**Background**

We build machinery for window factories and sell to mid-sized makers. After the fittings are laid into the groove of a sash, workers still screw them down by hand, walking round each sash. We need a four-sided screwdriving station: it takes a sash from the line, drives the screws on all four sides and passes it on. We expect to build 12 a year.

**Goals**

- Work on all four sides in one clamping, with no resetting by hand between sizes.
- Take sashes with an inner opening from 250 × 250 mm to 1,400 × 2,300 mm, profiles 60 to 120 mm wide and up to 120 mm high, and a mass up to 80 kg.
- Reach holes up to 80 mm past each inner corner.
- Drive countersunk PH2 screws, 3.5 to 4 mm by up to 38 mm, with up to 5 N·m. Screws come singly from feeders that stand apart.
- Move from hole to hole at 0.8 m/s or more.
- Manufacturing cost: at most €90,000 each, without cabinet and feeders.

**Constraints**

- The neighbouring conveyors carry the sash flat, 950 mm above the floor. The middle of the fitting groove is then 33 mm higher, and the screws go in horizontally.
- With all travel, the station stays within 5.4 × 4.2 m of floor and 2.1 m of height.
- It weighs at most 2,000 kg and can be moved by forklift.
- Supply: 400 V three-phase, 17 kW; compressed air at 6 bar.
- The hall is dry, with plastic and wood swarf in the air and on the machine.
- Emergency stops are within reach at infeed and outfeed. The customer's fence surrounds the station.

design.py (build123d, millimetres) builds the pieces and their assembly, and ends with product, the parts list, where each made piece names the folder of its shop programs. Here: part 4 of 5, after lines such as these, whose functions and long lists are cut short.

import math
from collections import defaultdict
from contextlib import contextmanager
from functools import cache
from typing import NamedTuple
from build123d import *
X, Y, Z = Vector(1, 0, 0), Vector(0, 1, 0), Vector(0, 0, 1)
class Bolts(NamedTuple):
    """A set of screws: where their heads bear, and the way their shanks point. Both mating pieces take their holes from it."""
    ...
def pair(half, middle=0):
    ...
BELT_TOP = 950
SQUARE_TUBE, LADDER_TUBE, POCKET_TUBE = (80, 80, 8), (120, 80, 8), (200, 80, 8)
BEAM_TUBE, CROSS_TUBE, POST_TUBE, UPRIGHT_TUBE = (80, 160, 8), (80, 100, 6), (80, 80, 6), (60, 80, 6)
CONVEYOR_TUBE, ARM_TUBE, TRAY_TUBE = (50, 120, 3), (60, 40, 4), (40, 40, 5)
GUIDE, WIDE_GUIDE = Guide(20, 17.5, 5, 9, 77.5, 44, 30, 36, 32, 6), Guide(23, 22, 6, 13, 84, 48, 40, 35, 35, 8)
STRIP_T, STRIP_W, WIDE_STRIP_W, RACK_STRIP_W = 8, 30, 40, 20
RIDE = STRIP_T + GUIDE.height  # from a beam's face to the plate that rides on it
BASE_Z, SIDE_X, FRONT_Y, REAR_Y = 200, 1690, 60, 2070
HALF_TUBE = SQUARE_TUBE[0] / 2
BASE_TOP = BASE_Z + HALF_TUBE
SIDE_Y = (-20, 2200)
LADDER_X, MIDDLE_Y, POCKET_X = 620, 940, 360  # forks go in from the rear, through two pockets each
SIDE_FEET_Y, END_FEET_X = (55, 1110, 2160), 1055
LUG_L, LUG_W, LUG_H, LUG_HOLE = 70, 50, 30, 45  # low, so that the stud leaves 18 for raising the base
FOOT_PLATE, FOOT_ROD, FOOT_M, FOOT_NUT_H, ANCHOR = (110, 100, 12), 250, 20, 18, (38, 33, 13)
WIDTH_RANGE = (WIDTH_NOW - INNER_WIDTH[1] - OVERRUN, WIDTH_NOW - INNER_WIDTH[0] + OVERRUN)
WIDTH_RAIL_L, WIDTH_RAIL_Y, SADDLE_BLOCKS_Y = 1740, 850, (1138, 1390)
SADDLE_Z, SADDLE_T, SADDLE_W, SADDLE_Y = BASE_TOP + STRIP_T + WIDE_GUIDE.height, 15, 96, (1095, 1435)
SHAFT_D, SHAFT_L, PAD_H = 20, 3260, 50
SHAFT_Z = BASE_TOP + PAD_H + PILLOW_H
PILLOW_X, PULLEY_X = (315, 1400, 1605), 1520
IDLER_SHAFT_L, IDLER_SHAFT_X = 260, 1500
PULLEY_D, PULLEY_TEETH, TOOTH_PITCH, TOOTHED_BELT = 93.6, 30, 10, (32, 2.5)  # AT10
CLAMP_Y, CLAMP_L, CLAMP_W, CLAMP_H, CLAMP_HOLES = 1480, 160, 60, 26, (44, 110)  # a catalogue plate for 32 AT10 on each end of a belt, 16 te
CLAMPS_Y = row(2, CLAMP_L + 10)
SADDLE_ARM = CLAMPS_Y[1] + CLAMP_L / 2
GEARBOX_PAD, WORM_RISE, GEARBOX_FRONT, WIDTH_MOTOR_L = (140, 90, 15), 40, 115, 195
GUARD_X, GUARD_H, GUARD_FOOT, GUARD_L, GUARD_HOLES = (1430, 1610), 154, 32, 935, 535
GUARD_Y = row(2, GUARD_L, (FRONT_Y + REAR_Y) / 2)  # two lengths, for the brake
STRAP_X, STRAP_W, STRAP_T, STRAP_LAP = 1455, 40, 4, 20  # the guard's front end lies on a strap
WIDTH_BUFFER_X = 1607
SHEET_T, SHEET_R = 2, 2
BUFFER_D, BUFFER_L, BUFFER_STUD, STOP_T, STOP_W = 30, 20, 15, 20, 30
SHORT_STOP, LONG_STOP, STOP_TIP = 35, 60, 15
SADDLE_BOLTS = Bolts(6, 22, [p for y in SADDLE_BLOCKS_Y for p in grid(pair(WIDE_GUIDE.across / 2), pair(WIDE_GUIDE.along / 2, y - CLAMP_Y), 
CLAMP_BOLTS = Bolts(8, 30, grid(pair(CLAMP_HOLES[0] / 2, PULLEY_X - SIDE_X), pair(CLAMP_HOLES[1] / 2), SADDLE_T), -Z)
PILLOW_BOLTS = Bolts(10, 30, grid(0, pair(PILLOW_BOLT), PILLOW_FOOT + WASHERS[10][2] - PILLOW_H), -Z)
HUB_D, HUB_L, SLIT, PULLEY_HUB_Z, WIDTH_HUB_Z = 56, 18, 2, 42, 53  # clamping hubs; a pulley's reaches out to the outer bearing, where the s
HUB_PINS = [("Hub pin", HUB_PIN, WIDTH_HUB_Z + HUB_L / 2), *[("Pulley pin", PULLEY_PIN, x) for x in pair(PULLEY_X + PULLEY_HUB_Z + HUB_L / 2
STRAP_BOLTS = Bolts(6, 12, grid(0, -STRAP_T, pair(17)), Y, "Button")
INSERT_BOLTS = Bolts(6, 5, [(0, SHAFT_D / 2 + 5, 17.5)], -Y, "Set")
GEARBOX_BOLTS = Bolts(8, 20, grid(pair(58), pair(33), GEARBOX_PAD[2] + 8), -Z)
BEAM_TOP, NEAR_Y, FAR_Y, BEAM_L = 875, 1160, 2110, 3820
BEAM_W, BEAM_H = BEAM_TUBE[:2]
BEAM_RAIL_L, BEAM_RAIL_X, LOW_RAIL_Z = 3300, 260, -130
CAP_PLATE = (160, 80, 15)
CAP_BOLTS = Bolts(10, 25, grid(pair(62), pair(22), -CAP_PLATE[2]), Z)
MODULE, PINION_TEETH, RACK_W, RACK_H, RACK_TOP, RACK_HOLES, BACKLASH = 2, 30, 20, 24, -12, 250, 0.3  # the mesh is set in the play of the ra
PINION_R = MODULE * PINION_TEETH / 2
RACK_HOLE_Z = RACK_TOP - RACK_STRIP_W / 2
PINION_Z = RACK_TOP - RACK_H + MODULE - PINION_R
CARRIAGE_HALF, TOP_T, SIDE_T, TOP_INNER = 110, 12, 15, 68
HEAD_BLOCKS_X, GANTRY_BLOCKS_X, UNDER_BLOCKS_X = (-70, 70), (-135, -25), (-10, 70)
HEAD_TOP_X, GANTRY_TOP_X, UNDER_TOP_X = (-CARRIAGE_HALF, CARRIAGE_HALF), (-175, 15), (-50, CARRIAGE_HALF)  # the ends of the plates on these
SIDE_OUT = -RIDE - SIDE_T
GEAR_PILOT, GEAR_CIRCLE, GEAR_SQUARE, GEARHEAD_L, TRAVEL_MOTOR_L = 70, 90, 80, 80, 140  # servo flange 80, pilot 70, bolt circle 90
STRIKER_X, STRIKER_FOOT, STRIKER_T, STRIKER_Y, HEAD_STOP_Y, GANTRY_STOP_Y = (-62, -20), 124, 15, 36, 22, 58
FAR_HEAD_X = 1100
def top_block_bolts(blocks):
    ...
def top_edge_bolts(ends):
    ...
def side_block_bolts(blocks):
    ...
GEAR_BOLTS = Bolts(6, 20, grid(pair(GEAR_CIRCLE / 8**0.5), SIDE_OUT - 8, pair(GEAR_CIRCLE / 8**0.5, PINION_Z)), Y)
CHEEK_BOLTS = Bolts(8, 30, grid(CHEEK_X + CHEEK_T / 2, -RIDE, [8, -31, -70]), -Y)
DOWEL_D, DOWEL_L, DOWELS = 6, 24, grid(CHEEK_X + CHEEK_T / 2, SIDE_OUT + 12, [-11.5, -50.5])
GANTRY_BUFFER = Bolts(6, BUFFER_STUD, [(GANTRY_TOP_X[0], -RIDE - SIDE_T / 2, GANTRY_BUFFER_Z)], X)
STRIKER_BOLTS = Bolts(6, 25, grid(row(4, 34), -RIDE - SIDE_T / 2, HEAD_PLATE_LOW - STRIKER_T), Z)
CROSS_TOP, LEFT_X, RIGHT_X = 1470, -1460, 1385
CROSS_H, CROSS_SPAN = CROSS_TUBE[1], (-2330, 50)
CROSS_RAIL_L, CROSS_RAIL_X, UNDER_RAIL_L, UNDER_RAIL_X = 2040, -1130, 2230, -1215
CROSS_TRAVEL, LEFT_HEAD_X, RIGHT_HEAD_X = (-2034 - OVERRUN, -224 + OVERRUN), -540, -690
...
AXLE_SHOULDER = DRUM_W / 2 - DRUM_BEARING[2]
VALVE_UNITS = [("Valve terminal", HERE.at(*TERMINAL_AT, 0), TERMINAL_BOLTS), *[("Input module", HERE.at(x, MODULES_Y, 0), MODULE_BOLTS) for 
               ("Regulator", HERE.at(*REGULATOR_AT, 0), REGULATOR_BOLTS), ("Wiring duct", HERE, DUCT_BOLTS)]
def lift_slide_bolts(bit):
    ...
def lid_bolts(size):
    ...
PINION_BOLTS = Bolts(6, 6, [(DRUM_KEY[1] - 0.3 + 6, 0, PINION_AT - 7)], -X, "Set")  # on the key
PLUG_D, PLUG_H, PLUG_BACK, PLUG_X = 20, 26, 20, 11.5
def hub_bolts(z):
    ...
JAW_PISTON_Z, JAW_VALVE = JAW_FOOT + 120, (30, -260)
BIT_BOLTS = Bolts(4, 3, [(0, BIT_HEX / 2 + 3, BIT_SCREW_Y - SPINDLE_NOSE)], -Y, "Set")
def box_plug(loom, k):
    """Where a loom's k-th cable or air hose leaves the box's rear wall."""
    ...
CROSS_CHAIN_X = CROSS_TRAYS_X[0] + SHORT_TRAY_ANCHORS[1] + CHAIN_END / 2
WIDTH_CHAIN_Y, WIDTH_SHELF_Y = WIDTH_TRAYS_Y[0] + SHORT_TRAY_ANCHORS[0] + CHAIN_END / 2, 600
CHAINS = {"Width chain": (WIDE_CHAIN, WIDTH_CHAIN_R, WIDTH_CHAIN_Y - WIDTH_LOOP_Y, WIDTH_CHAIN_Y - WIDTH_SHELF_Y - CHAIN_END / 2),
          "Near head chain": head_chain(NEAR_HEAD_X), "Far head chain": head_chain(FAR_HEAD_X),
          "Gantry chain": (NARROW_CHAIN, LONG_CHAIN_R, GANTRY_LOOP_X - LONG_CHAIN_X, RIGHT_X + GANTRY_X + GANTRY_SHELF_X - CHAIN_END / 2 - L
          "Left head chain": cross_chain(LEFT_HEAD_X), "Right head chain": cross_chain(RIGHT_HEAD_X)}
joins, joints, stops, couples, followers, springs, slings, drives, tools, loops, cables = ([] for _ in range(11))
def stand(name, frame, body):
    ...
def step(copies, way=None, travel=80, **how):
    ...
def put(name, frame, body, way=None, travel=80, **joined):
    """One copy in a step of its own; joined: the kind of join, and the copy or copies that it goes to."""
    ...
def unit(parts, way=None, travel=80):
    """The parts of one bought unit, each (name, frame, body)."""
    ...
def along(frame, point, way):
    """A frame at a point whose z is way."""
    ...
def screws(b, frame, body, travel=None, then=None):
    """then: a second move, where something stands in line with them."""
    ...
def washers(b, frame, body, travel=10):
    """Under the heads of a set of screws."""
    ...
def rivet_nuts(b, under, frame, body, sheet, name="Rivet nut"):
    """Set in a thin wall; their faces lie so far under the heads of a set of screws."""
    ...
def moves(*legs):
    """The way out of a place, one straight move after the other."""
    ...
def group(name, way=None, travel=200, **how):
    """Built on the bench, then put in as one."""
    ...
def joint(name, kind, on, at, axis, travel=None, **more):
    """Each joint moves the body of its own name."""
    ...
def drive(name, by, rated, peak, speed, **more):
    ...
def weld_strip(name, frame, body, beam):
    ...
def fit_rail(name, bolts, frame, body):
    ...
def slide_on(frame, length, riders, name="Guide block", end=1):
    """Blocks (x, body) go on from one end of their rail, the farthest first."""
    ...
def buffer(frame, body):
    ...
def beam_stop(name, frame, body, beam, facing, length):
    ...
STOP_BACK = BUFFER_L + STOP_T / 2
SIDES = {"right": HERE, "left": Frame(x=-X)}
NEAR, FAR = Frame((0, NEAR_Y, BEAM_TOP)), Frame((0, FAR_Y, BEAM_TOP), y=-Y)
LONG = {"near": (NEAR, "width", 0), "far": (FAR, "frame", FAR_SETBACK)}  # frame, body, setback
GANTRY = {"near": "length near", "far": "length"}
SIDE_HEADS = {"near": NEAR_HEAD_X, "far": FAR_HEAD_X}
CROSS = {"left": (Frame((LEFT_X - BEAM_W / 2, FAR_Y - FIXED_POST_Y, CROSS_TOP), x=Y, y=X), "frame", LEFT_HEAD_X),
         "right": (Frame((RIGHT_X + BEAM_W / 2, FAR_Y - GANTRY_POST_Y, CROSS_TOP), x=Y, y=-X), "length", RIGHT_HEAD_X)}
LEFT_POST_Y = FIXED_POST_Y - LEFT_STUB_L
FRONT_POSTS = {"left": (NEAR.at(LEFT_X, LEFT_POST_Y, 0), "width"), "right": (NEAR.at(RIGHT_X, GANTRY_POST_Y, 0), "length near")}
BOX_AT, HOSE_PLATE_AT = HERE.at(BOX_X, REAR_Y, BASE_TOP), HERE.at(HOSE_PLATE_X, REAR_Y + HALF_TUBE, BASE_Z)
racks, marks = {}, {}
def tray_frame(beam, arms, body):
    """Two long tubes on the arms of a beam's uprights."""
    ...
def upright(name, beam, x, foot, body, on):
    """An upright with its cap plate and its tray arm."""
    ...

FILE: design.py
def lay_base():
    body, feet, buffers = "frame", [], []
    front = put("Front tube", HERE.at(0, FRONT_Y, BASE_Z), body)
    ladders = [put("Ladder tube", HERE.at(x, (FRONT_Y + REAR_Y) / 2, BASE_Z, x=Y), body, Z, 100, weld=front) for x in pair(LADDER_X)]
    rear = put("Rear tube", HERE.at(0, REAR_Y, BASE_Z), body, Y, weld=ladders)
    centre = put("Middle tube", HERE.at(0, MIDDLE_Y, BASE_Z), body, Z, 100, weld=ladders)
    for y, member in ((MIDDLE_Y, centre), (REAR_Y, rear)):
        for x in pair(POCKET_X):
            put("Fork pocket", HERE.at(x, y, BASE_TOP + POCKET_TUBE[1] / 2, x=Y), body, Z, weld=member)
    put("Hose plate", HOSE_PLATE_AT, body, Y, weld=rear)
    put("Gearbox pad", HERE.at(0, FRONT_Y, BASE_TOP), body, Z, weld=front)
    arms, lug_z = [], BASE_Z - LUG_H / 2
    for hand, side in SIDES.items():
        tube_ = put("Side tube", side.at(SIDE_X, sum(SIDE_Y) / 2, BASE_Z, x=Y), body, side.way(X), weld=[front, rear])
        lugs = [(side.at(SIDE_X + HALF_TUBE, y, lug_z), tube_) for y in SIDE_FEET_Y]
        lugs += [(side.at(END_FEET_X, FRONT_Y - HALF_TUBE, lug_z, x=-Y), front), (side.at(END_FEET_X, REAR_Y + HALF_TUBE, lug_z, x=Y), rear)]
        for lug, member in lugs:
            put("Foot lug", lug, body, lug.way(X), weld=member)
            feet.append(lug.point(LUG_HOLE, 0, 0))
        weld_strip("Width strip", side.at(SIDE_X, WIDTH_RAIL_Y, BASE_TOP + STRIP_T, x=Y), body, tube_)
        for y, xs, member in ((FRONT_Y, PILLOW_X, front), (REAR_Y, PILLOW_X[1:], rear)):
            for x in xs:
                put("Bearing pad", side.at(x, y, BASE_TOP + PAD_H), body, Z, weld=member)
        inner = side.at(SIDE_X - HALF_TUBE, 0, 0)
        for y in [y for middle_ in GUARD_Y for y in pair(GUARD_HOLES / 2, middle_)]:
            put("Guard bracket", inner.at(0, y, GUARD_Z, x=-X), body, side.way(-X), weld=tube_)
        for end, facing in zip(WIDTH_RANGE, (1, -1)):
            y = CLAMP_Y + end - facing * (SADDLE_ARM + STOP_BACK)
            put("Width stop", inner.at(0, y, BASE_Z), body, side.way(-X), weld=tube_)
            buffers.append(along(side, (WIDTH_BUFFER_X, y + facing * STOP_T / 2, SADDLE_Z + SADDLE_T / 2), Y * facing))
        if hand == "left":
            for y in [y for centre in WIDTH_TRAYS_Y for y in pair(SHORT_TRAY_BOLTS.seats[-1][0], centre)]:
                put("Width tray bracket", side.at(SIDE_X + HALF_TUBE, y, WIDTH_TRAY_Z), body, side.way(X), weld=tube_)
        arms.append(upright("Rear upright", FAR, side.point(SIDE_X, 0, 0).X, BASE_TOP, body, tube_)[1])
    tray_frame(FAR, arms, body)
    for k, foot in enumerate(feet):
        floor = HERE.at(foot.X, foot.Y, 0)
        with group(f"foot {k + 1}", -Z, FOOT_ROD - lug_z + 10):
            plate = put("Foot plate", floor, body)
            put("Foot rod", floor.at(0, 0, FOOT_ROD + 1), body, Z, 20, weld=plate)
            put("Foot nut", floor.at(0, 0, lug_z - FOOT_NUT_H), body, Z, 110)
        put("Foot nut", floor.at(0, 0, lug_z + LUG_H), body, Z, 40)
    for frame in buffers:
        buffer(frame, body)


def lay_connections():
    body = "frame"
    for name, x, bolts in (("Terminal box", BOX_X, BOX_BOLTS), ("Air unit", AIR_UNIT_X, AIR_BOLTS), ("Earth lug", EARTH_X, EARTH_BOLTS)):
        put(name, HERE.at(x, REAR_Y, BASE_TOP), body, Z)
        screws(bolts, HERE.at(x, REAR_Y, BASE_TOP), body)
    put("Hose strip", BOX_AT, body, Y)
    screws(STRIP_BOLTS, BOX_AT, body)
    for y in BULKHEADS_Y.values():
        for name, way in (("Hose bulkhead", X), ("Bulkhead nut", -X)):
            put(name, along(HOSE_PLATE_AT, way * HOSE_PLATE[2] / 2 + Y * y, way), body, way, 35)


BEAM_ENDS = [FAR.at(end * BEAM_L / 2, BEAM_W / 2, BUTTON_Z, x=Z, z=X * end) for end in (-1, 1)]


def lay_stop_buttons():
    for end in BEAM_ENDS:
        seat = end.at(0, 0, BEAM_END[2])
        put("Button box", seat, "frame", end.way(Z))
        screws(BUTTON_BOX_BOLTS, seat, "frame")
        put("Stop button", seat.at(0, 0, BUTTON_BOX[1]), "frame", end.way(Z), 40)


def lay_shaft(name, piece, x, y, length, mounted, pins=()):
    """A shaft with its pillow blocks and pulleys (x, kind), slid on from the nearer end, then lowered on its pads."""
    axis, pulleys = HERE.at(0, y, SHAFT_Z), []
    with group(name, **moves(Z * 30, X * -x / 2, Z * 600) if x else moves(Z * 200)):
        shaft_ = put(piece, axis.at(x, 0, 0), name)
        for at, kind in sorted(mounted, key=lambda item: abs(item[0] - x)):
            outward = X if at >= 0 else -X
            frame, hub_frame, end = axis.at(at, 0, 0, x=Y, z=X), axis.at(at, 0, 0, x=outward.cross(Z), z=outward), X if at >= x else -X
            travel = length / 2 - abs(at - x) + 80
            if kind == "pulley":
                pulleys.append(put("Toothed pulley", hub_frame, name, end, travel, clamp=shaft_))
                screws(hub_bolts(PULLEY_HUB_Z), hub_frame, name)
            elif kind == "bearing":
                unit([("Pillow block", frame, "frame"), ("Pillow insert", frame, name)], end, travel)
                screws(INSERT_BOLTS, frame, name)
            else:
                motor = axis.at(0, -GEARBOX_FRONT, WORM_RISE, z=Y)
                _, case, hub = unit([("Width gearbox", axis, "frame"), ("Width motor", motor, "frame"), ("Width hub", hub_frame, name)], end, travel)
                screws(hub_bolts(WIDTH_HUB_Z), hub_frame, name)
                joins.append([hub, shaft_, "clamp"])
                drive("width", [case, hub], 1300, 3000, 350, brake=True)
                marks["width plugs"] = motor, -WIDTH_MOTOR_L, GEAR_SQUARE
    for at, kind in mounted:
        if kind == "bearing":
            washers(PILLOW_BOLTS, axis.at(at, 0, 0), "frame")
            screws(PILLOW_BOLTS, axis.at(at, 0, 0), "frame")
    for pin_, (_, long), at in pins:
        put(pin_, axis.at(at, 0, -long / 2), name, Z, 60, press=shaft_)
    joint(name, "hinge", "frame", axis.point(x, 0, 0), X)
    return pulleys


def lay_width():
    saddles = {hand: side.at(SIDE_X, CLAMP_Y, SADDLE_Z) for hand, side in SIDES.items()}
    for side in SIDES.values():
        track = side.at(SIDE_X, WIDTH_RAIL_Y, BASE_TOP + STRIP_T, x=Y)
        fit_rail("Width rail", rail_bolts(WIDTH_RAIL_L, WIDE_GUIDE), track, "frame")
        slide_on(track, WIDTH_RAIL_L, [(y - WIDTH_RAIL_Y, "width") for y in SADDLE_BLOCKS_Y], "Width block", -1)
    with group("saddles", Z, 600):
        arms = []
        for hand, saddle in saddles.items():
            with group(f"{hand} saddle", saddle.way(X) if arms else None):
                plate = put("Saddle plate", saddle, "width")
                tube_, arm = upright("Saddle upright", NEAR, saddle.origin.X, SADDLE_Z + SADDLE_T, "width", plate)
                put("Saddle gusset", saddle.at(0, NEAR_Y + (BEAM_W + UPRIGHT_TUBE[0]) / 2 - CLAMP_Y, SADDLE_T), "width", Y, weld=[plate, tube_])
                arms.append(arm)
        front_tube = tray_frame(NEAR, arms, "width")[0]
        put("Width shelf", WIDTH_SHELF_AT, "width", Z, weld=front_tube)
    clamps = {}
    for hand, saddle in saddles.items():
        screws(SADDLE_BOLTS, saddle, "width")
        for y in reversed(CLAMPS_Y):
            clamps[hand] = put("Belt clamp", saddle.at(0, y, 0), "width", saddle.way(-X))
            screws(CLAMP_BOLTS, saddle.at(0, y, 0), "width")
    joint("width", "slide", "frame", (0, sum(SADDLE_BLOCKS_Y) / 2, SADDLE_Z), Y, WIDTH_RANGE, after={f"{name} travel": CROSS_TRAVEL[1] - x for name, (_, _, x) in CROSS.items()})
    both = lambda xs, kind: [(s * x, kind) for x in xs for s in (1, -1)]
    driven = lay_shaft("cross shaft", "Cross shaft", 0, FRONT_Y, SHAFT_L, [(0, "drive"), *both(PILLOW_X, "bearing"), *both([PULLEY_X], "pulley")], HUB_PINS)
    screws(GEARBOX_BOLTS, HERE.at(0, FRONT_Y, BASE_TOP), "frame")
    for (hand, side), pulley in zip(SIDES.items(), driven):
        s = side.axes[0].X
        idler = lay_shaft(f"{hand} idler", "Idler shaft", s * IDLER_SHAFT_X, REAR_Y, IDLER_SHAFT_L, [(s * PULLEY_X, "pulley"), *[(s * x, "bearing") for x in PILLOW_X[1:]]])[0]
        belt_ = stand("Toothed belt", HERE.at(s * PULLEY_X, (FRONT_Y + REAR_Y) / 2, SHAFT_Z, x=Y), "frame")
        step([belt_], in_place="threaded")
        if hand == "right":
            couples.append({"follows": "cross shaft", "drive": "width", "ratio": 360 / (PULLEY_TEETH * TOOTH_PITCH), "between": [pulley, clamps[hand]], "belt": belt_})
        couples.append({"follows": f"{hand} idler", "drive": "cross shaft", "between": [idler, pulley], "belt": belt_})
        strap, guards = side.at(STRAP_X, FRONT_Y - HALF_TUBE, BASE_Z), [side.at(GUARD_X[0], y, GUARD_Z) for y in GUARD_Y]
        put("Guard strap", strap, "frame", -Y, 200)
        screws(STRAP_BOLTS, strap, "frame")
        for guard in guards:
            step([stand("Belt guard", guard, "frame")], **moves(Z * 20, side.way(-X) * 250))
            screws(GUARD_BOLTS, guard, "frame")
        screws(GUARD_TOP_BOLTS._replace(seats=GUARD_TOP_BOLTS.seats[:1]), guards[0], "frame")


WIDTH_SHELF_AT = HERE.at(WIDTH_TRAY_X, WIDTH_SHELF_Y, WIDTH_TRAY_Z + SHEET_T + 2 * WIDTH_CHAIN_R, x=Y)


def beam_faces(beam, x):
    """Where a beam's top rail and its rack stand."""
    return beam.at(x, BEAM_W / 2, STRIP_T), beam.at(x, -STRIP_T, RACK_HOLE_Z, z=-Y)


def lay_long_beam(name):
    beam, body, setback = LONG[name]
    top, rack_face = beam_faces(beam, BEAM_RAIL_X)
    low = beam.at(BEAM_RAIL_X, -STRIP_T, LOW_RAIL_Z, z=-Y)
    with group(f"{name} beam", Z, 300):
        tube_ = put("Long beam", beam.at(0, BEAM_W / 2, -BEAM_H / 2), body)
        for piece, face in (("Beam strip", top), ("Beam strip", low), ("Beam rack strip", rack_face)):
            weld_strip(piece, face, body, tube_)
        for x in pair(SIDE_X):
            put("Beam pad", beam.at(x, BEAM_W / 2, -BEAM_H - CAP_PLATE[2]), body, -Z, weld=tube_)
        for x in CARRIERS_X[:: 2 if setback else 1]:
            on = put("Carrier stub", beam.at(x, BEAM_W + setback / 2, CARRIER_STUB_Z, x=Y), body, beam.way(Y), weld=tube_) if setback else tube_
            put("Carrier block", beam.at(x, CONVEYOR_Y + setback, 0), body, beam.way(Y), weld=on)
        on = tube_ if setback else put("Post stub", beam.at(LEFT_X, -LEFT_STUB_L / 2, LEFT_PAD_Z, x=Y), body, beam.way(-Y), weld=tube_)
        put("Post seat", beam.at(LEFT_X, -POST_PAD[2] - (0 if setback else LEFT_STUB_L), LEFT_PAD_Z), body, beam.way(-Y), weld=on)
        for end in BEAM_ENDS if setback else []:
            put("Beam end", end, body, end.way(Z), weld=tube_)
        buffers = [beam_stop("Short stop", beam.at(HEAD_TRAVEL[0] + STRIKER_X[0] - STOP_BACK, HEAD_STOP_Y, -BEAM_H, z=-Z), body, tube_, 1, SHORT_STOP)]
        for end, facing in zip(LENGTH_RANGE, (1, -1)):
            x = RIGHT_JAW_X + end - facing * (ARM_TUBE[0] / 2 + STOP_BACK)
            buffers.append(beam_stop("Long stop", beam.at(x, GANTRY_STOP_Y, -BEAM_H, z=-Z), body, tube_, facing, LONG_STOP))
        for frame in buffers:
            buffer(frame, body)
        racks[name] = fit_rail("Beam rack", rack_bolts(BEAM_RAIL_L), rack_face, body), BEAM_RAIL_X
        riders = [(SIDE_HEADS[name] + x - BEAM_RAIL_X, f"{name} travel") for x in HEAD_BLOCKS_X] + [(RIGHT_X + GANTRY_X + x - BEAM_RAIL_X, GANTRY[name]) for x in GANTRY_BLOCKS_X]
        for face in (top, low):
            fit_rail("Beam rail", rail_bolts(BEAM_RAIL_L), face, body)
            slide_on(face, BEAM_RAIL_L, riders)
    for x in pair(SIDE_X):
        screws(CAP_BOLTS, beam.at(x, BEAM_W / 2, -BEAM_H - CAP_PLATE[2]), body)


def lay_travel_drive(name, carriage, x, rack_name, speed):
    """Gearmotor and pinion of the carriage that stands at x on its beam."""
    rack_copy, rack_x = racks[rack_name]
    face, rotor = carriage.at(0, SIDE_OUT, PINION_Z, x=-X, z=Y), f"{name} pinion"
    turned_ = face.at(x=Y.rotate(Axis.Z, -math.degrees((x - rack_x) / PINION_R) % (360 / PINION_TEETH) - 360 / PINION_TEETH))
    with group(f"{name} drive", face.way(-Z), 60):
        _, motor, output = unit([("Travel gearhead", face, name), ("Travel motor", face, name), ("Travel output", turned_, rotor)])
        pinion = put("Pinion", turned_, rotor, face.way(Z), 40)
        screws(PINION_BOLTS, turned_, rotor, 12)
    screws(GEAR_BOLTS, carriage, name)
    joint(rotor, "hinge", name, face.origin, carriage.turning(X, Z))
    couples.append({"follows": rotor, "drive": name, "ratio": math.degrees(1 / PINION_R), "between": [pinion, rack_copy], "unit": True})
    drive(name, [motor, output], 750, 2200, speed, brake=True)
    marks[f"{name} plugs"] = face, -GEARHEAD_L - TRAVEL_MOTOR_L, GEAR_SQUARE


def lay_block_plate(piece, blocks, frame, body):
    put(piece, frame, body, frame.way(Z), 30)
    screws(top_block_bolts(blocks), frame, body, 25)


def lay_gantry_carriage(name):
    beam, parent, _ = LONG[name]
    body, x = GANTRY[name], RIGHT_X + GANTRY_X
    carriage = beam.at(x, 0, 0)
    joint(body, "slide", parent, carriage.point(0, BEAM_W / 2, RIDE), X, LENGTH_RANGE, after={"far travel": HEAD_TRAVEL[0] - FAR_HEAD_X})
    lay_block_plate("Gantry top plate", GANTRY_BLOCKS_X, carriage, body)
    put("Gantry plate", carriage, body, carriage.way(-Y))
    screws(side_block_bolts(GANTRY_BLOCKS_X), carriage, body)
    screws(top_edge_bolts(GANTRY_TOP_X), carriage, body)
    buffer(along(carriage, GANTRY_BUFFER.seats[0], -X), body)
    lay_travel_drive(body, carriage, x, name, 550)


def lay_post(name, post, body, front, pad_z, setback=None):
    """post: the frame of its beam, shifted to the post's axis. A gantry post has the arm of a jaw unit."""
    length = FRONT_POST_L if front else REAR_POST_L
    top, pad = post.at(0, 0, POST_FOOT + length), post.at(0, POST_W / 2 + POST_PAD[2], pad_z)
    tube_frame = post.at(0, 0, POST_FOOT + length / 2, x=Z, z=-Y)
    with group(name, post.way(-Y), 600):
        tube_ = put("Front post" if front else "Rear post", tube_frame, body)
        put("Post pad", pad, body, post.way(Y), weld=tube_)
        if front:
            plate = put("Post head plate", top, body, Z, weld=tube_)
            for way in (1, -1):
                put("Post gusset", top.at(0, way * POST_W / 2, 0, x=-X * way, z=-Z), body, post.way(Y * way), weld=[tube_, plate])
        else:
            put("Cap plate", top.at(0, 0, CAP_PLATE[2]), body, Z, weld=tube_)
        if setback is not None:
            x, reach = RIGHT_JAW_X - RIGHT_X, JAW_REACH_L + setback
            arm = put("Jaw arm", post.at(-POST_W / 2 - JAW_ARM_L / 2, 0, JAW_ARM_Z), body, -X, weld=tube_)
            arm = put("Far jaw reach" if setback else "Near jaw reach", post.at(x, (ARM_TUBE[0] + reach) / 2, JAW_ARM_Z, x=Y), body, post.way(Y), weld=arm)
            seat = post.at(x, JAW_SEAT_Y + setback - GANTRY_POST_Y, 0)
            put("Reach plate", seat, body, post.way(Y), weld=arm)
    screws(PAD_BOLTS, pad, body)
    if setback is not None:
        put("Moving jaw seat", seat, body, Z, 300)
        screws(REACH_BOLTS, seat, body, then=Z * 400)
    if not front:
        put("Post duct", tube_frame.at(POST_DUCT_X, 0, POST_W / 2), body, post.way(-Y))
        screws(POST_DUCT_BOLTS, tube_frame.at(POST_DUCT_X, 0, POST_W / 2), body)


def lay_jaw(name, seat, body):
    barrel, yoke = unit([("Jaw cylinder", seat, body), ("Jaw yoke", seat, name)], seat.way(Y), 60)
    screws(JAW_BODY_BOLTS, seat, body, 75, then=Z * 400)
    put("Jaw", seat, name, Z)
    washers(JAW_BOLTS, seat, name, 40)
    screws(JAW_BOLTS, seat, name)
    joint(name, "slide", body, seat.point(0, JAW_BODY[1] / 2, 0), Z, (0, JAW_STROKE))
    drive(name, [barrel, yoke], 750, 750, 300)
    marks[name] = seat


def bearing(kind, frame, fixed, turning, way, travel=40):
    return unit([(f"{kind} outer ring", frame, fixed), (f"{kind} inner ring", frame, turning)], way, travel)


def lay_conveyor(name):
    beam, body, setback = LONG[name]
    frame = beam.at(0, CONVEYOR_Y + setback, 0)
    head, tail = (frame.at(x, 0, DRUM_Z) for x in pair(DRUM_X))
    tail_sides = [tail, Frame(tail.point(0, CONVEYOR_W, 0), y=tail.way(-Y))]
    driven, idle = f"{name} belt", f"{name} tail"
    with group(f"{name} conveyor", Z, 200):
        tube_ = put("Conveyor tube", frame, body)
        put("Drive plate", head, body, frame.way(-Y), weld=tube_)
        put("Tail plate", head.at(0, CONVEYOR_W, 0, x=-X), body, frame.way(Y), weld=tube_)
        for side in tail_sides:
            plate = put("Tail plate", side, body, side.way(-Y), weld=tube_)
            put("Short stop", side.at(JACK_X, -END_PLATE_T, 0, z=-Y), body, side.way(-Y), weld=plate)
        put("Fixed jaw seat", frame.at(LEFT_JAW_X, CONVEYOR_W + JAW_SEAT_OUT, 0), body, frame.way(Y), weld=tube_)
        beds = []
        for bed in BEDS:
            rivet_nuts(BED_BOLTS, BED_SEAT, frame.at(*bed.origin), body, tube_)
            beds.append(put("Slide bed", frame.at(*bed.origin), body, Z))
            screws(BED_BOLTS, frame.at(*bed.origin), body)
        marks[f"{name} beds"] = beds
        drum = put("Drive drum", head.at(0, CONVEYOR_W / 2, 0, x=Z, z=Y), driven, -X, 130)
        motor, output = unit([("Belt gearmotor", head, body), ("Belt output", head.at(x=Z, z=Y), driven)], frame.way(-Y), 70)
        screws(BELT_GEAR_BOLTS, head, body)
        screws(Bolts(6, 10, [(0, CONVEYOR_W / 2, DRUM_KEY[1] - 0.3 + 10)], -Z, "Set"), head, driven)
        axis = tail.at(0, CONVEYOR_W / 2, 0, z=Y)
        with group(f"{name} tail drum", X, 130):
            axle = put("Tail axle", axis, body)
            rings = [bearing("Drum", axis.at(0, 0, AXLE_SHOULDER), idle, body, axis.way(Z))]
            idler = put("Tail drum", axis, idle, axis.way(-Z), 60)
            rings.append(bearing("Drum", axis.at(0, 0, -DRUM_W / 2), idle, body, axis.way(-Z)))
            joins.extend(join for outer_, inner_ in rings for join in ([outer_, idler, "press"], [inner_, axle, "press"]))
        for side in tail_sides:
            put("Tension sleeve", side.at(0, -END_PLATE_T, 0, z=-Y), body, side.way(-Y), 40)
            screws(SLEEVE_BOLTS, side, body)
            put("Jack nut", side.at(JACK_X - STOP_T / 2, JACK_Y, 0, x=Y, z=-X), body, -X, 20)
            screws(JACK_BOLTS, side, body)
    screws(CONVEYOR_BOLTS._replace(seats=CONVEYOR_BOLTS.seats[:: 2 if setback else 1]), frame, body, CONVEYOR_W + 25, then=Z * 400)
    belt_ = stand("Flat belt", frame.at(0, CONVEYOR_W / 2, DRUM_Z), body)
    step([belt_], in_place="threaded")
    joint(driven, "hinge", body, head.point(0, CONVEYOR_W / 2, 0), Y)
    joint(idle, "hinge", body, axis.origin, Y)
    couples.append({"follows": idle, "drive": driven, "between": [idler, drum], "belt": belt_})
    drive(driven, [motor, output], 34, 65, 560)
    tools.append({"on": beds[0], "at": list(frame.point(0, CONVEYOR_W / 2, BELT_TOP - BEAM_TOP)), "payload_kg": 40})
    put("Sash sensor", frame.at(*SENSORS[0].origin), body, frame.way(Y), 30)
    screws(SENSOR_BOLTS, frame.at(*SENSORS[0].origin), body)
    lay_jaw(f"{name} left jaw", beam.at(LEFT_JAW_X, JAW_SEAT_Y + setback, 0), body)
    lay_jaw(f"{name} right jaw", beam.at(RIGHT_JAW_X, JAW_SEAT_Y + setback, 0), GANTRY[name])


def lay_stack(stack, housing, shaft_name, fixed, turning, shaft_travel):
    """Two bearings, shaft and lock nut in a housing."""
    back = stack.way(-Z)
    rings = [bearing("Stack", stack.at(0, 0, STACK_END + k * STACK_BEARING[2]), fixed, turning, back) for k in (1, 0)]
    shaft_ = put(shaft_name, stack, turning, -back, shaft_travel)
    joins.extend([outer_, housing, "press"] for outer_, _ in rings)
    put("Lock nut", stack.at(0, 0, STACK_END, z=-Z), turning, back, 30)  # clamps the inner rings against the shaft's shoulder
    return shaft_


def lay_stack_motor(stack, shaft_, fixed, turning, motor_parts, plugs=Y):
    """Lantern, coupling and motor behind a bearing stack. plugs: the side on which the motor has them."""
    back = stack.way(-Z)
    put("Lantern", stack, fixed, back, 40)
    coupling = put("Coupling", stack.right_handed(), turning, back, 70, clamp=shaft_)
    face = stack.at(0, 0, MOTOR_FACE, x=plugs.cross(Z))
    *_, motor, output = unit([(name, face, turning if name == motor_parts[-1] else fixed) for name in motor_parts], back, 40)
    joins.append([coupling, output, "clamp"])
    screws(STACK_BOLTS, stack, fixed)
    for b in COUPLING_BOLTS:
        screws(b, stack.right_handed(), turning, travel=HALF + 10)
    return [motor, output], face


def lay_nose(name, driver, body, bit):
    """Nose, fingers, feed tube and roller."""
    with group(f"{name} nose piece", driver.way(Y), 80):
        nose = put("Nose", driver, body)
        for hand, side in (("right", driver), ("left", Frame(driver.origin, -driver.axes[0], *driver.axes[1:]))):
            hinge = f"{name} {hand} finger"
            spring = put("Finger spring", side.at(SPRING_X, SPRING_Y, 0, x=Y, z=X), body, side.way(X), 20)
            finger = put("Finger", side, hinge, side.way(X), 30)
            put("Finger pin", side.at(*FINGER_PIVOT, -NOSE_H), body, Z, 35, press=nose)
            joint(hinge, "hinge", body, side.point(*FINGER_PIVOT, 0), side.turning(Y, X), (0, 7))
            followers.append({"joint": hinge, "between": [finger, bit], "toward": -1})
            springs.append({"copy": spring, "from": [body, list(side.point(SPRING_X, SPRING_Y, 0))], "to": [hinge, list(side.point(SPRING_X + SPRING_L, SPRING_Y, 0))]})
        spring = put("Finger spring", driver.at(*TAIL_SPRING_AT), body, Z, 40)
        tilted = driver.at(*SWING_AT, z=SWING.axes[2])
        swing = put("Feed tube", tilted, f"{name} swing", Z, 60)
        springs.append({"copy": spring, "from": [body, list(driver.point(TAIL_SPRING_AT))], "to": [f"{name} swing", list(driver.point(TAIL_SPRING_AT + Z * SPRING_L))]})
        put("Air fitting", driver.at(0, NOZZLE_Y, NOSE_H), body, Z, 10)
        put("Swing pin", driver.at(*(SWING_HINGE - X * SWING_PIN[1] / 2), x=Y, z=X), body, driver.way(X), 40, press=nose)
        put("Hose fitting", tilted.at(0, -SWING_L, 0, z=-Y), f"{name} swing", tilted.way(-Y), 10)
        joint(f"{name} swing", "hinge", body, driver.point(SWING_HINGE), driver.turning(Y, Z), (0, 10))
        followers.append({"joint": f"{name} swing", "between": [swing, bit], "toward": -1})
        put("Roller arm", driver, body, driver.way(X), 30)
        screws(ROLLER_ARM_BOLTS, driver, body)
        axle = driver.at(*ROLLER_AT, x=Y, z=X)
        put("Roller", axle.at(0, 0, 0.2), f"{name} roller", axle.way(Z), 30)
        put("Shoulder screw", axle, body, axle.way(Z), 40)
        joint(f"{name} roller", "hinge", body, axle.point(0, 0, ROLLER_W / 2), axle.way(Z))
    screws(Bolts(6, 8, [(-TUBE_FLATS[1] - 8, NOSE_SET_Y, 0)], X, "Set"), driver, body)

def lay_screwdriver(name, driver):
    """Everything on the base plate. The spindle's slide rides on the same rail as the nose's, and is drawn toward it."""
    base, nose, feed, spindle = (f"{name} {part}" for part in ("lift", "approach", "feed", "spindle"))
    holder_name, tube_name, longer = ("Long bit holder", "Long guide tube", LONG_NOSE) if name == "right" else ("Bit holder", "Guide tube", 0)
    track, front = driver.at(*DRIVER_RAIL.origin, x=Y, z=-X), driver.at(0, longer, 0)
    fit_rail("Driver rail", DRIVER_RAIL_BOLTS, track, base)
    slide_on(track, DRIVER_RAIL_L, [(SPINDLE_SLIDE_Y - DRIVER_RAIL_Y, feed), (NOSE_SLIDE_Y - DRIVER_RAIL_Y, nose)])
    rod = lambda x: driver.at(x, ROD_END, CYLINDER_Z, z=Y)
    with group(f"{name} approach cylinder", driver.way(-X), 80):
        drive(nose, unit([("Approach cylinder", driver.at(APPROACH_X, APPROACH_Y, CYLINDER_Z), base), ("Approach rod", rod(APPROACH_X), nose)]), 480, 480, 300)
        put("Cylinder mount", driver, base, driver.way(Y), 30)
        screws(APPROACH_BOLTS, driver, base)
    screws(MOUNT_BOLTS, driver, base)
    held = {}
    for piece, y, body in (("Spindle housing", SPINDLE_SLIDE_Y, feed), ("Nose bracket", NOSE_SLIDE_Y, nose)):
        slide = driver.at(0, y, 0)
        with group(f"{body} slide", driver.way(-X), 120):
            put("Driver slide", slide, body)
            held[piece] = put(piece, slide, body, driver.way(-X), 30)
            screws(SLIDE_BOLTS, slide, body)
            if body == nose:
                stops.append({"joint": feed, "at": FEED, "between": [held["Spindle housing"], *screws(DEPTH_BOLTS, driver, body, 30)]})
                put("Depth nut", driver.at(0, ROD_END + HOUSING_T, DEPTH_BOLTS.seats[0][2], z=Y), body, driver.way(Y), 20)
        screws(SLIDE_BLOCK_BOLTS, slide, body)
    drive(feed, unit([("Feed cylinder", driver.at(0, SPINDLE_FACE - HOUSING_T, CYLINDER_Z), feed), ("Feed rod", rod(0), nose)], driver.way(-Y), 260), 415, 415, 300)
    screws(FEED_BOLTS, driver.at(0, SPINDLE_SLIDE_Y, 0), feed)
    screws(ROD_BOLTS, driver.at(0, NOSE_SLIDE_Y, 0), nose)
    stack = driver.at(0, SPINDLE_FACE, 0, x=-X, z=Y)
    shaft_ = lay_stack(stack, held["Spindle housing"], "Spindle shaft", feed, spindle, 300)
    motor, face = lay_stack_motor(stack, shaft_, feed, spindle, ["Spindle gearhead", "Spindle motor", "Spindle output"], -Y if name in SIDE_HEADS else Y)
    drive(spindle, motor, 2.7, 8, 15000)
    holder = driver.at(0, SPINDLE_NOSE, 0, z=Y)
    put(holder_name, holder, spindle, driver.way(Y), 20)
    bit = put("Bit", front.at(0, BIT_TIP - BIT_L, 0, z=Y), spindle, driver.way(Y), 30)
    screws(BIT_BOLTS, holder.at(0, 0, longer), spindle)
    joint(nose, "slide", base, driver.point(BASE_X, NOSE_SLIDE_Y, 0), driver.way(Y), (0, APPROACH))
    joint(feed, "slide", nose, driver.point(0, SPINDLE_SLIDE_Y, 0), driver.way(Y), (0, FEED))
    joint(spindle, "hinge", feed, stack.origin, driver.way(Y))
    tools.append({"on": bit, "at": list(front.point(0, BIT_TIP, 0)), "payload_kg": 0.005})  # one screw 4 x 38
    seat = driver.at(0, ROD_END, 0, z=Y)
    with group(f"{name} guide tube", driver.way(Y), 260 + longer):
        tube_ = put(tube_name, seat, nose)
        put("Spindle bush", seat.at(0, 0, -BUSH[2]), nose, driver.way(-Y), 20, press=tube_)
    screws(Bolts(6, 10, [(-TUBE_FLATS[0] - 10, NOSE_SLIDE_Y, 0)], X, "Set"), driver, nose)
    lay_nose(name, front, nose, bit)
    put("Screw sensor", driver.at(0, NOSE_SLIDE_Y, BRACKET_TOP), nose, Z, 20)
    screws(RING_BOLTS, driver.at(0, NOSE_SLIDE_Y, BRACKET_TOP), nose)
    marks[f"{name} driver"], marks[f"{name} nose"] = driver, front
    marks[f"{name} spindle plugs"] = face, -SPINDLE_GEAR_L - SPINDLE_MOTOR_L, SMALL_SQUARE


def lay_lift(name, carriage, lift, bit, nose_y):
    fixed, body, turning, now = f"{name} travel", f"{name} lift", f"{name} lift screw", LIFT_NOW[name]
    rider, stack = lift.at(0, 0, LIFT_HOME + now), lift.at(BALL_SCREW_X, 0, 0)
    for y in pair(LIFT_RAILS_Y):
        track = lift.at(0, y, LIFT_RAIL_L / 2, x=Z, z=-X)
        fit_rail("Lift rail", LIFT_RAIL_BOLTS, track, fixed)
        slide_on(track, LIFT_RAIL_L, [(LIFT_HOME + now - LIFT_RAIL_L / 2, body)])
    housing = put("Lift housing", lift, fixed, lift.way(-Z), 20)
    screws(LIFT_HOUSING_BOLTS, lift, fixed)
    ball_screw = lay_stack(stack, housing, "Ball screw", fixed, turning, 60)
    with group(f"{name} lift nut", lift.way(Z), LIFT_RAIL_L):
        put("Nut bracket", rider, body)
        ball_nut = put("Ball nut", rider, body, lift.way(-Z), 30)
        screws(BALL_NUT_BOLTS, rider, body)
    end = put("End block", lift, fixed, lift.way(Z), 40)
    screws(END_BLOCK_BOLTS, lift, fixed)
    outer_, inner_ = bearing("End", stack.at(0, 0, END_BLOCK_Z + END_BLOCK_T - END_BEARING[2] - 1), fixed, turning, lift.way(Z))
    joins.extend([[inner_, ball_screw, "press"], [outer_, end, "press"]])  # both rings under one sleeve, with the screw's bare journal on an anvil
    motor, face = lay_stack_motor(stack, ball_screw, fixed, turning, ["Lift motor", "Lift rotor"])
    up = lift.axes[2].Z
    driver = carriage.at(DRIVER_X, nose_y + SETBACKS[name], rider.point(0, 0, bit).Z - carriage.origin.Z)
    with group(f"{name} screwdriver", **moves(lift.way(-X) * 10, lift.way(Z) * 350)):
        put("Lift slide", rider, body)
        put("Driver base", driver, body, lift.way(-X), 30)
        screws(lift_slide_bolts(bit), rider, body)
        lay_screwdriver(name, driver)
    screws(LIFT_BLOCK_BOLTS, rider, body, 25)
    screws(NUT_BRACKET_BOLTS, rider, body)
    joint(body, "slide", fixed, rider.point(BALL_SCREW_X, 0, 0), Z, sorted((-up * now, up * (LIFT_STROKE - now))))
    joint(turning, "hinge", fixed, stack.origin, Z)
    couples.append({"follows": turning, "drive": body, "ratio": -360 / BALL_SCREW_LEAD, "between": [ball_screw, ball_nut], "unit": True})
    drive(body, motor, 1400, 4000, 100, brake=True)
    marks[f"{name} lift plugs"] = face, -LIFT_MOTOR_L, SMALL_SQUARE


def lay_cheek(piece, plate, carriage, body):
    cheek_ = put(piece, carriage, body)
    for dowel in DOWELS:
        put("Dowel", carriage.at(*dowel, z=-Y), body, carriage.way(Y), 30, press=cheek_)
    put(plate, carriage, body, carriage.way(Y), 30)
    screws(CHEEK_BOLTS, carriage, body)


def lay_valves(name, frame, bolts):
    body = f"{name} travel"
    put("Valve plate", frame, body, frame.way(Z), 40)
    screws(bolts, frame, body)
    for piece, at, unit_bolts in VALVE_UNITS:
        put(piece, frame.at(*at.origin), body, frame.way(Z), 40)
        screws(unit_bolts, frame.at(*at.origin), body)
    marks[f"{name} valves"] = frame


def lay_side_head(name):
    beam, parent, _ = LONG[name]
    body, x = f"{name} travel", SIDE_HEADS[name]
    carriage = beam.at(x, 0, 0)
    joint(body, "slide", parent, carriage.point(0, BEAM_W / 2, RIDE), X, [end - x for end in HEAD_TRAVEL], after={"length": LENGTH_RANGE[1]})
    lay_block_plate("Top plate", HEAD_BLOCKS_X, carriage, body)
    with group(f"{name} head", carriage.way(-Y), 300):
        lay_cheek("Side cheek", "Side head plate", carriage, body)
        lay_travel_drive(body, carriage, x, name, 900)
        put("Striker", carriage, body, -Z, 30)
        screws(STRIKER_BOLTS, carriage, body)
        lay_lift(name, carriage, carriage.at(*SIDE_LIFT_AT), SIDE_BIT, NEAR_NOSE_Y)
        shelf_ = carriage.at(*HEAD_SHELF.origin)
        put("Head shelf", shelf_, body, X, 40)
        screws(HEAD_SHELF_BOLTS, shelf_, body)
        lay_valves(name, carriage.at(*SIDE_VALVES_AT, x=Y, z=X), PLATE_CHEEK_BOLTS)
    screws(side_block_bolts(HEAD_BLOCKS_X), carriage, body, 260, then=-X * 250)
    screws(top_edge_bolts(HEAD_TOP_X), carriage, body)
    marks[f"{name} carriage"] = carriage


def lay_cross_beam(name):
    beam, body, x = CROSS[name]
    post, post_body = FRONT_POSTS[name]
    head, post_top = f"{name} travel", post.at(0, 0, POST_FOOT + FRONT_POST_L)
    top, rack_face = beam_faces(beam, CROSS_RAIL_X)
    under, pad = beam.at(UNDER_RAIL_X, BEAM_W / 2, -CROSS_H - STRIP_T, z=-Z), beam.at(0, BEAM_W / 2, -CROSS_H - CAP_PLATE[2], x=Y)
    with group(f"{name} cross beam", Z, 200):
        tube_ = put("Cross beam", beam.at(sum(CROSS_SPAN) / 2, BEAM_W / 2, -CROSS_H / 2), body)
        for piece, face in (("Cross strip", top), ("Under strip", under), ("Cross rack strip", rack_face)):
            weld_strip(piece, face, body, tube_)
        put("Beam pad", pad, body, -Z, weld=tube_)
        for at in [at for tray_x in CROSS_TRAYS_X for at in pair(SHORT_TRAY_BOLTS.seats[-1][0], tray_x)]:
            put("Cross tray bracket", beam.at(at, BEAM_W, CROSS_TRAY_Z, x=Y), body, beam.way(Y), weld=tube_)
        buffers = [beam_stop("Long stop", beam.at(end - facing * (CARRIAGE_HALF + STOP_BACK), 0, -0.7 * CROSS_H, z=-Y), body, tube_, facing, LONG_STOP) for end, facing in zip(CROSS_TRAVEL, (1, -1))]
        for frame in buffers:
            buffer(frame, body)
        racks[name] = fit_rail("Cross rack", rack_bolts(CROSS_RAIL_L), rack_face, body), CROSS_RAIL_X
        fit_rail("Cross rail", rail_bolts(CROSS_RAIL_L), top, body)
        slide_on(top, CROSS_RAIL_L, [(x + at - CROSS_RAIL_X, head) for at in HEAD_BLOCKS_X], end=-1)
        fit_rail("Under rail", rail_bolts(UNDER_RAIL_L), under, body)
        post_x = post.origin.Y - beam.origin.Y
        slide_on(under, UNDER_RAIL_L, [(x + at - UNDER_RAIL_X, head) for at in UNDER_BLOCKS_X] + [(post_x + y - UNDER_RAIL_X, post_body) for y in POST_BLOCKS_Y], end=-1)
        put("Post adapter", post_top, post_body, -Z, 30)
        screws(ADAPTER_BLOCK_BOLTS, post_top, post_body)
        buffer(along(post_top, ADAPTER_BUFFERS.seats[name == "right"], Y), post_body)
    screws(CAP_BOLTS, pad, body)
    screws(ADAPTER_BOLTS, post_top, post_body)
    if name == "right":  # the beam ties the gantry's two carriages together
        loops.append({"between": [body, post_body], "type": "slot", "at": list(under.point(post_x + POST_BLOCKS_Y[0] - UNDER_RAIL_X, 0, GUIDE.rail_h / 2)), "axis": list(Z), "along": list(Y)})


def lay_cross_head(name):
    beam, parent, x = CROSS[name]
    body, carriage = f"{name} travel", beam.at(x, 0, 0)
    under = Frame(carriage.point(UNDER_CROSS.origin), *carriage.axes[:2], -Z)
    joint(body, "slide", parent, carriage.point(0, BEAM_W / 2, RIDE), Y, [end - x for end in CROSS_TRAVEL], after={"width": WIDTH_RANGE[0]})
    lay_block_plate("Top plate", HEAD_BLOCKS_X, carriage, body)
    lay_block_plate("Under plate", UNDER_BLOCKS_X, under, body)
    with group(f"{name} head", carriage.way(-Y), 400):
        lay_cheek("Cross cheek", "Cross head plate", carriage, body)
        lay_travel_drive(body, carriage, x, name, 900)
        lay_lift(name, carriage, carriage.at(*CROSS_LIFT_AT, z=-Z), CROSS_BIT, CROSS_NOSE_Y)
        put("Mast", carriage, body, carriage.way(-Y), 30)
        screws(MAST_BOLTS, carriage, body)
    screws(top_edge_bolts(HEAD_TOP_X), carriage, body)
    screws(top_edge_bolts(UNDER_TOP_X), under, body)
    put("Boom", carriage, body, Z)
    screws(BOOM_BOLTS, carriage, body)
    lay_valves(name, carriage.at(*MAST_VALVES_AT, x=Y, z=X), PLATE_MAST_BOLTS)
    marks[f"{name} carriage"] = carriage


def lay_chain(piece, frame, fixed, moving, tray_):
    """frame: at its fixed end, x toward the loop."""
    _, radius, _, end = CHAINS[piece]
    rivet_nuts(TRAY_ANCHOR_BOLTS, CHAIN_WALL, frame.at(CHAIN_END / 2, 0, 0), fixed, tray_)
    copy = stand(piece, frame, fixed)
    step([copy], in_place="threaded")  # its links are clipped together in place
    screws(TRAY_ANCHOR_BOLTS, frame.at(CHAIN_END / 2, 0, 0), fixed)
    screws(ANCHOR_BOLTS, frame.at(end + CHAIN_END / 2, 0, 2 * radius), moving)
    slings.append([copy, fixed, moving])  # it rolls with the axis, on the pivots of its links
    marks[f"{moving} chain"] = frame, CHAINS[piece], fixed


def lay_tray(piece, bolts, frame, body):
    copy = put(piece, frame, body, Z, 55)
    screws(bolts, frame, body)
    return copy


def lay_lid(piece, size, frame, body, tray_):
    rivet_nuts(lid_bolts(size), SHEET_T, frame, body, tray_, "Flanged rivet nut")  # their heads fill the lid's play
    lay_tray(piece, lid_bolts(size), frame, body)


def lay_long_trays(name):
    beam, body, _ = LONG[name]
    trays = [lay_tray("Long tray", LONG_TRAY_BOLTS, beam.at(x, LONG_TRAY_Y, TRAY_Z), body) for x in LONG_TRAYS_X]
    for x, tray_ in zip(LONG_TRAYS_X[:2], trays):
        lay_lid("Long lid", LONG_TRAY, beam.at(x, LONG_TRAY_Y, TRAY_Z), body, tray_)
    marks[f"{name} tray"] = trays[2]
    shelf_ = beam.at(RIGHT_X + GANTRY_X, 0, 0).at(*GANTRY_SHELF.origin, x=-Y)
    put("Gantry shelf", shelf_, GANTRY[name], beam.way(-Y), 40)
    screws(GANTRY_SHELF_BOLTS, shelf_, GANTRY[name])


def lay_chains():
    trays = [lay_tray("Short tray", SHORT_TRAY_BOLTS, HERE.at(WIDTH_TRAY_X, y, WIDTH_TRAY_Z, x=Y), "frame") for y in WIDTH_TRAYS_Y]
    lay_chain("Width chain", HERE.at(WIDTH_TRAY_X, WIDTH_CHAIN_Y, WIDTH_TRAY_Z + SHEET_T, x=-Y), "frame", "width", trays[0])
    for name, (beam, body, _) in LONG.items():
        for piece, lane, moving in ((f"{name.title()} head chain", HEAD_LANE_Y, f"{name} travel"), ("Gantry chain", GANTRY_LANE_Y, GANTRY[name])):
            lay_chain(piece, beam.at(LONG_CHAIN_X, lane, TRAY_Z + SHEET_T), body, moving, marks[f"{name} tray"])
    for name, (beam, body, _) in CROSS.items():
        frames = [beam.at(x, CROSS_TRAY_Y, CROSS_TRAY_Z) for x in CROSS_TRAYS_X]
        trays = [lay_tray("Short tray", SHORT_TRAY_BOLTS, frame, body) for frame in frames]
        lay_lid("Short lid", SHORT_TRAY, frames[1], body, trays[1])
        lay_chain(f"{name.title()} head chain", beam.at(CROSS_CHAIN_X, CROSS_TRAY_Y, CROSS_TRAY_Z + SHEET_T, x=-X), body, f"{name} travel", trays[0])


def lay_out():
    lay_base()
    lay_width()
    lay_connections()
    for name, (beam, body, setback) in LONG.items():
        lay_long_beam(name)
        lay_gantry_carriage(name)
        front = name == "near"
        lay_post(f"{name} gantry post", beam.at(RIGHT_X, GANTRY_POST_Y, 0), GANTRY[name], front, GANTRY_PAD_Z, setback)
        lay_post(f"{name} left post", beam.at(LEFT_X, LEFT_POST_Y if front else FIXED_POST_Y, 0), body, front, LEFT_PAD_Z)
        if not front:
            lay_stop_buttons()
        lay_conveyor(name)
        lay_long_trays(name)
        lay_side_head(name)
    for name in CROSS:
        lay_cross_beam(name)
        lay_cross_head(name)
    lay_chains()


# ======== Cables and hoses

BUNCH_PITCH, LAYER, BEND, HOSE_BEND = 10, 11, 4, 80  # BEND: radius in diameters; a screw of 38 jams in a hose that is bent under 45
TRAY_LEVEL, TRAY_MOUTH, BEHIND_Y, TIE_BACK = TRAY_Z + SHEET_T + CHAIN_H / 2, -1905, 2250, 230
LOOM_LEVEL, CYLINDER_TOP = WIDTH_TRAY_Z + SHEET_T + CHAIN_H / 2, CYLINDER_Z + CYLINDER / 2
DUCT_MOUTH = DUCT[0] / 2 + 28  # bus and air turn into a valve plate's duct here, short of the rear post's duct
SLACK_AT = (-90, -600)  # the tubes' loop comes down here, beside the screwdriver
SIDE_HOSE_Y, CROSS_HOSE_Y = -930, -670  # the screw hoses' loops reach so far behind a side head's nose, and behind a cross beam


class Corner(NamedTuple):
    body: str
    at: Vector
    radius: float = 0
    flat: Vector = None  # in a chain a loom lies flat, so far from one cable to the next


def via(body, frame, *points, radius=0):
    return [Corner(body, frame.point(point), radius) for point in points]


def strand(loom, k):
    """The way of a loom's k-th cable. Outside the chains they are tied three by three."""
    tied = Vector(k // 3 - 1, k % 3 - 1, (k // 3 + k) % 3 - 1) * BUNCH_PITCH
    return [corner._replace(at=corner.at + (tied if corner.flat is None else corner.flat * (k - 4))) for corner in loom]


def cable(kind, corners):
    """Straight from corner to corner, and round each in an arc."""
    d, finish = kind
    ways = [(b.at - a.at).normalized() for a, b in zip(corners, corners[1:])]
    slopes = [0, *(math.tan(math.radians(a.get_angle(b)) / 2) for a, b in zip(ways, ways[1:])), 0]
    wanted = [max(slope * (corner.radius or (HOSE_BEND if kind == SCREW_HOSE else BEND * d)), d) for slope, corner in zip(slopes, corners)]
    room = [1, *(min(1, (b.at - a.at).length / (u + v)) for a, b, u, v in zip(corners, corners[1:], wanted, wanted[1:])), 1]
    points = [(corners[0].body, corners[0].at, ways[0])]
    for k, corner in enumerate(corners[1:-1], 1):
        back = wanted[k] * min(room[k], room[k + 1])
        points += [(corner.body, corner.at - ways[k - 1] * back, ways[k - 1]), (corner.body, corner.at + ways[k] * back, ways[k])]
    points.append((corners[-1].body, corners[-1].at, ways[-1]))
    kept = [points[0], *(b for a, b in zip(points, points[1:-1]) if min((b[1] - a[1]).length, (b[1] - points[-1][1]).length) > 3), points[-1]]
    cables.append({"d": d, "finish": finish, "through": [[body, [round(v, 1) for v in at], [round(v, 3) for v in way]] for body, at, way in kept]})


def through_chain(moving, layer=0):
    frame, (width, radius, loop, end), fixed = marks[f"{moving} chain"]
    low, high, tip = CHAIN_H / 2 + layer, CHAIN_H / 2 + 2 * radius - layer, loop + radius - layer - 2
    way = [(fixed, -20, low, 0), (fixed, tip, low, radius - layer - 2), (moving, tip, high, radius - layer - 2), (moving, end + 10, high, 0)]
    return [Corner(body, frame.point(x, 0, z), bend, frame.way(Y) * (width - 18) / 8) for body, x, z, bend in way]


def to_plug(body, name, k, lead, radius=0):
    """A motor's power plug (k = 0) or encoder plug, from straight in front."""
    face, back, square = marks[f"{name} plugs"]
    return via(body, face, *[(pair(PLUG_X)[k], square / 2 + PLUG_H + out, back + PLUG_BACK) for out in (lead, 0)], radius=radius)


def from_box(name, loom, k):
    """A loom's k-th strand: straight out of its own plug, union or bulkhead coupling, then to the others behind the base."""
    way = strand(loom, k)
    _, y, z = way[0].at
    if LOOMS[name][k] == SCREW_HOSE:
        start = HOSE_PLATE_AT.point(-BULKHEAD[2], BULKHEADS_Y[name], 0)
        lead = start - X * HOSE_BEND
    else:
        plug = box_plug(name, k)
        start = BOX_AT.point(plug)
        lead = Vector(start.X, y + BUNCH_PITCH * (plug.X > LOOMS_X[name]), start.Z)
    return via("frame", HERE, start, lead, (BOX_X + LOOMS_X[name] - TIE_BACK, y, z)) + way


def to_long_tray(name, lane):
    """From behind the base to the left end of a long beam's tray. The near beam's looms go through the width chain."""
    beam, body, _ = LONG[name]
    if body == "frame":
        return via(body, beam, (TRAY_MOUTH, lane, LOOM_LEVEL - BEAM_TOP), (TRAY_MOUTH, lane, TRAY_LEVEL))
    side = 1 if lane == HEAD_LANE_Y else -1
    x, y = WIDTH_TRAY_X + 2 * side * LAYER, BEHIND_Y - 2 * side * LAYER
    return (via("frame", HERE, (x, y, LOOM_LEVEL), (x, WIDTH_CHAIN_Y + 200, LOOM_LEVEL)) + through_chain(body, side * LAYER)
            + via(body, beam, (x, lane - 100, TRAY_LEVEL), (x, lane, TRAY_LEVEL)))


def along_long_tray(name, lane, moving, layer=0):
    beam, body, _ = LONG[name]
    return via(body, beam, (LONG_CHAIN_X - 200, lane, TRAY_LEVEL)) + through_chain(moving, layer)


def up_the_post(name):
    """Through a rear post's duct, then along the cross tray and through the head's chain."""
    beam, body, _ = CROSS[name]
    duct = POST_W / 2 + POST_DUCT[2] / 2 + 1
    return via(body, beam, (duct, BEAM_W / 2, -190), (duct, CROSS_TRAY_Y, CROSS_TRAY_Z + 27), (CROSS_CHAIN_X + 200, CROSS_TRAY_Y, CROSS_TRAY_Z + 27)) + through_chain(f"{name} travel")


def wire_beam(name, loom):
    beam, body, setback = LONG[name]
    gantry, carriage, label = GANTRY[name], beam.at(RIGHT_X + GANTRY_X, 0, 0), f"{name} beam"
    chained = loom + along_long_tray(name, GANTRY_LANE_Y, gantry, -LAYER)
    level, valve_y = CHAIN_SHELF_Z + CHAIN_H / 2 + LAYER, JAW_SEAT_Y + setback + JAW_BODY[1] + 10

    def to_jaw(on, x, y, k):
        z = JAW_VALVE[1] - 20 + 14 * k
        return via(on, beam, (x + 70, y, z), (x + 70, valve_y, z), (x + 12, valve_y, z))

    def branch(k, *points):
        return from_box(label, loom, k) + via(body, beam, (TRAY_MOUTH - 10 * (k - 5), -135 + 9 * (k - 4), TRAY_LEVEL), *points)

    for k in (0, 1):
        tail = via(gantry, carriage, (15, -255 + 8 * k, level + 5), (40, -175 + 8 * k, level + 120)) + to_plug(gantry, gantry, k, 140)
        cable(BEAM_LOOM[k], from_box(label, chained, k) + tail)
        y = -240 + 8 * k
        tail = via(gantry, carriage, (-56, y, level), (-56, y, JAW_VALVE[1] - 20 + 14 * k)) + to_jaw(gantry, RIGHT_JAW_X, y, k)
        cable(BEAM_LOOM[2 + k], from_box(label, chained, 2 + k) + tail)
    box = Vector(-DRUM_X, CONVEYOR_Y + setback + BELT_GEAR_Y + BELT_MOTOR_BOX[0] + 14, DRUM_Z + BELT_MOTOR_BOX[1] - 40)
    cable(BEAM_LOOM[4], branch(4, (box.X, box.Y, TRAY_LEVEL), box))
    for k in (0, 1):
        cable(BEAM_LOOM[5 + k], branch(5 + k, (LEFT_JAW_X - 60, -126 + 9 * k, TRAY_LEVEL)) + to_jaw(body, LEFT_JAW_X, -126 + 9 * k, k))
    sensor = Vector(SENSOR_X, CONVEYOR_Y + setback + CONVEYOR_W + 7, SENSORS[0].origin.Z - 12)
    cable(BEAM_LOOM[7], branch(7, (SENSOR_X, -108, TRAY_LEVEL), (SENSOR_X, sensor.Y, TRAY_LEVEL), sensor))
    if name == "far":  # to the infeed's stop button, and on through the beam to the outfeed's
        gland = beam.local(BEAM_ENDS[0].point(-BUTTON_BOX[0] / 2, 0, BEAM_END[2] + BUTTON_BOX[1] / 2))
        cable(BEAM_LOOM[8], branch(8, (gland.X, gland.Y, TRAY_LEVEL), gland))
        cable(LEAD, [Corner(body, end.point(0, 0, BEAM_END[2] + BUTTON_BOX[1] - BUTTON_BACK)) for end in BEAM_ENDS])


def duct_lane(k):
    """In the duct, four tubes lie side by side, and five leads over them."""
    return 44 - 7 * k if k < 4 else 76 - 5 * k

def wire_valve_plate(name, loom, to_duct, slack, to_nozzle):
    """Air and bus come in at the duct's inner end. Tubes and switch leads leave by its outer end, and reach the screwdriver in a loop that is slack for all its strokes."""
    body, plate, driver, label = f"{name} travel", marks[f"{name} valves"], marks[f"{name} driver"], f"{name} head"
    mouth, (x, y) = DUCT_MOUTH, TERMINAL_AT
    on_plate = lambda *points: via(body, plate, *points)
    hand = plate.right_handed().axes[0].dot(plate.axes[0])  # the valve terminal is the same on a mirrored head
    node, outlets = x + hand * NODE_X, [x + hand * outlet for outlet in OUTLETS_X]
    cable(BUS, from_box(label, loom, 7) + to_duct(0) + on_plate((mouth, 12, 45), (node, 12, 45), (node, y - 54, 45)))
    cable(AIR, from_box(label, loom, 8) + to_duct(1) + on_plate((mouth + 10, 24, 26), (REGULATOR_AT[0], 24, 26), (REGULATOR_AT[0], REGULATOR_AT[1] - 34, 26)))
    cable(AIR_TUBE, on_plate((REGULATOR_AT[0] - 20, REGULATOR_AT[1], 26), (100, REGULATOR_AT[1], 26), (100, y + 90, 26), (outlets[3], y + 90, 26), (outlets[3], y + 54, 26)))
    cable(BUS, on_plate((node, y + 54, 60), (node, y + 102, 60), (MODULES_X[0], y + 102, 20), (MODULES_X[0], MODULES_Y + 54, 20)))
    for way, ends in ((-1, MODULES_X[:2]), (1, MODULES_X[1:])):  # the bus loops on from module to module
        cable(BUS, on_plate(*[(ends[k], MODULES_Y + way * out, 20) for k, out in ((0, 54), (0, 80), (1, 80), (1, 54))]))
    cable(AIR_TUBE, on_plate((outlets[4], y - 66, OUTLET_Z), (outlets[4], 34, OUTLET_Z + 10)) + to_nozzle + via(f"{name} approach", marks[f"{name} nose"], (0, NOZZLE_Y, 70), (0, NOZZLE_Y, NOSE_H + FITTING_H)))

    def to_driver(on, k, level, *points):
        """k: its place in the bundle; it comes in so far over the cylinders."""
        z, loop = CYLINDER_TOP + level, Vector(SLACK_AT[0] - 7 * (k % 4), SLACK_AT[1] + 14 * (k // 4))
        return slack(k, DRIVER_X + loop.X) + via(f"{name} lift", driver, loop + Z * z, radius=35) + via(on, driver, (*points[0][:2], z), *points)

    def from_module(k):
        plug, slot, lane = (MODULES_X[k % 3], MODULES_Y + PLUGS_Y[k % 4]), DUCT_SLOTS_X[6 + k], duct_lane(4 + k)
        return on_plate((*plug, 66), (*plug, 100), (slot, 90, 100), (slot, 90, 36), (slot, lane, 36), (-DUCT[0] / 2, lane, 36))

    ends = [(f"{name} {part}", x_, front - back) for part, x_, front, length in (("lift", APPROACH_X, APPROACH_Y, APPROACH_L), ("feed", 0, SPINDLE_FACE - HOUSING_T, FEED_L))
            for back in (CYLINDER_CAP / 2, length - CYLINDER_CAP / 2)]
    for k, (on, port_x, port_y) in enumerate(ends):
        outlet, lane, level, switch_y = outlets[k], duct_lane(k), 58 - 7 * k, port_y + (25 if k % 2 else -25)
        way = on_plate((outlet, y - 66, OUTLET_Z), (outlet, lane, OUTLET_Z), (-DUCT[0] / 2, lane, OUTLET_Z))
        cable(CYLINDER_TUBE, way + to_driver(on, k, level, (port_x, port_y, CYLINDER_TOP + 12)))
        cable(LEAD, from_module(k) + to_driver(on, 4 + k, level - 7, (port_x + 10, switch_y, CYLINDER_TOP + 4)))
    x, y, z = RING[0] / 2 - 6, NOSE_SLIDE_Y - RING[1] / 2, BRACKET_TOP + RING_Z + 10
    cable(LEAD, from_module(4) + to_driver(f"{name} approach", 8, 58, (x, y - 30, z), (x, y, z)))


def to_nose(name, rear):
    """The screw hose runs forward beside the cylinders' ports, and through the ring sensor into the feed tube's fitting."""
    driver, nose, z = marks[f"{name} driver"], marks[f"{name} nose"], BRACKET_TOP + RING_Z
    knee, seat = SWING.point(0, -z / math.sin(math.radians(SWING_ANGLE)), 0), SWING.point(0, -SWING_L - 4, 0)
    return (via(f"{name} approach", driver, (-25, rear, z)) + via(f"{name} approach", driver, (-25, NOSE_SLIDE_Y - 120, z), (0, NOSE_SLIDE_Y - 45, z), radius=200)
            + via(f"{name} approach", nose, knee, radius=200) + via(f"{name} swing", nose, seat))
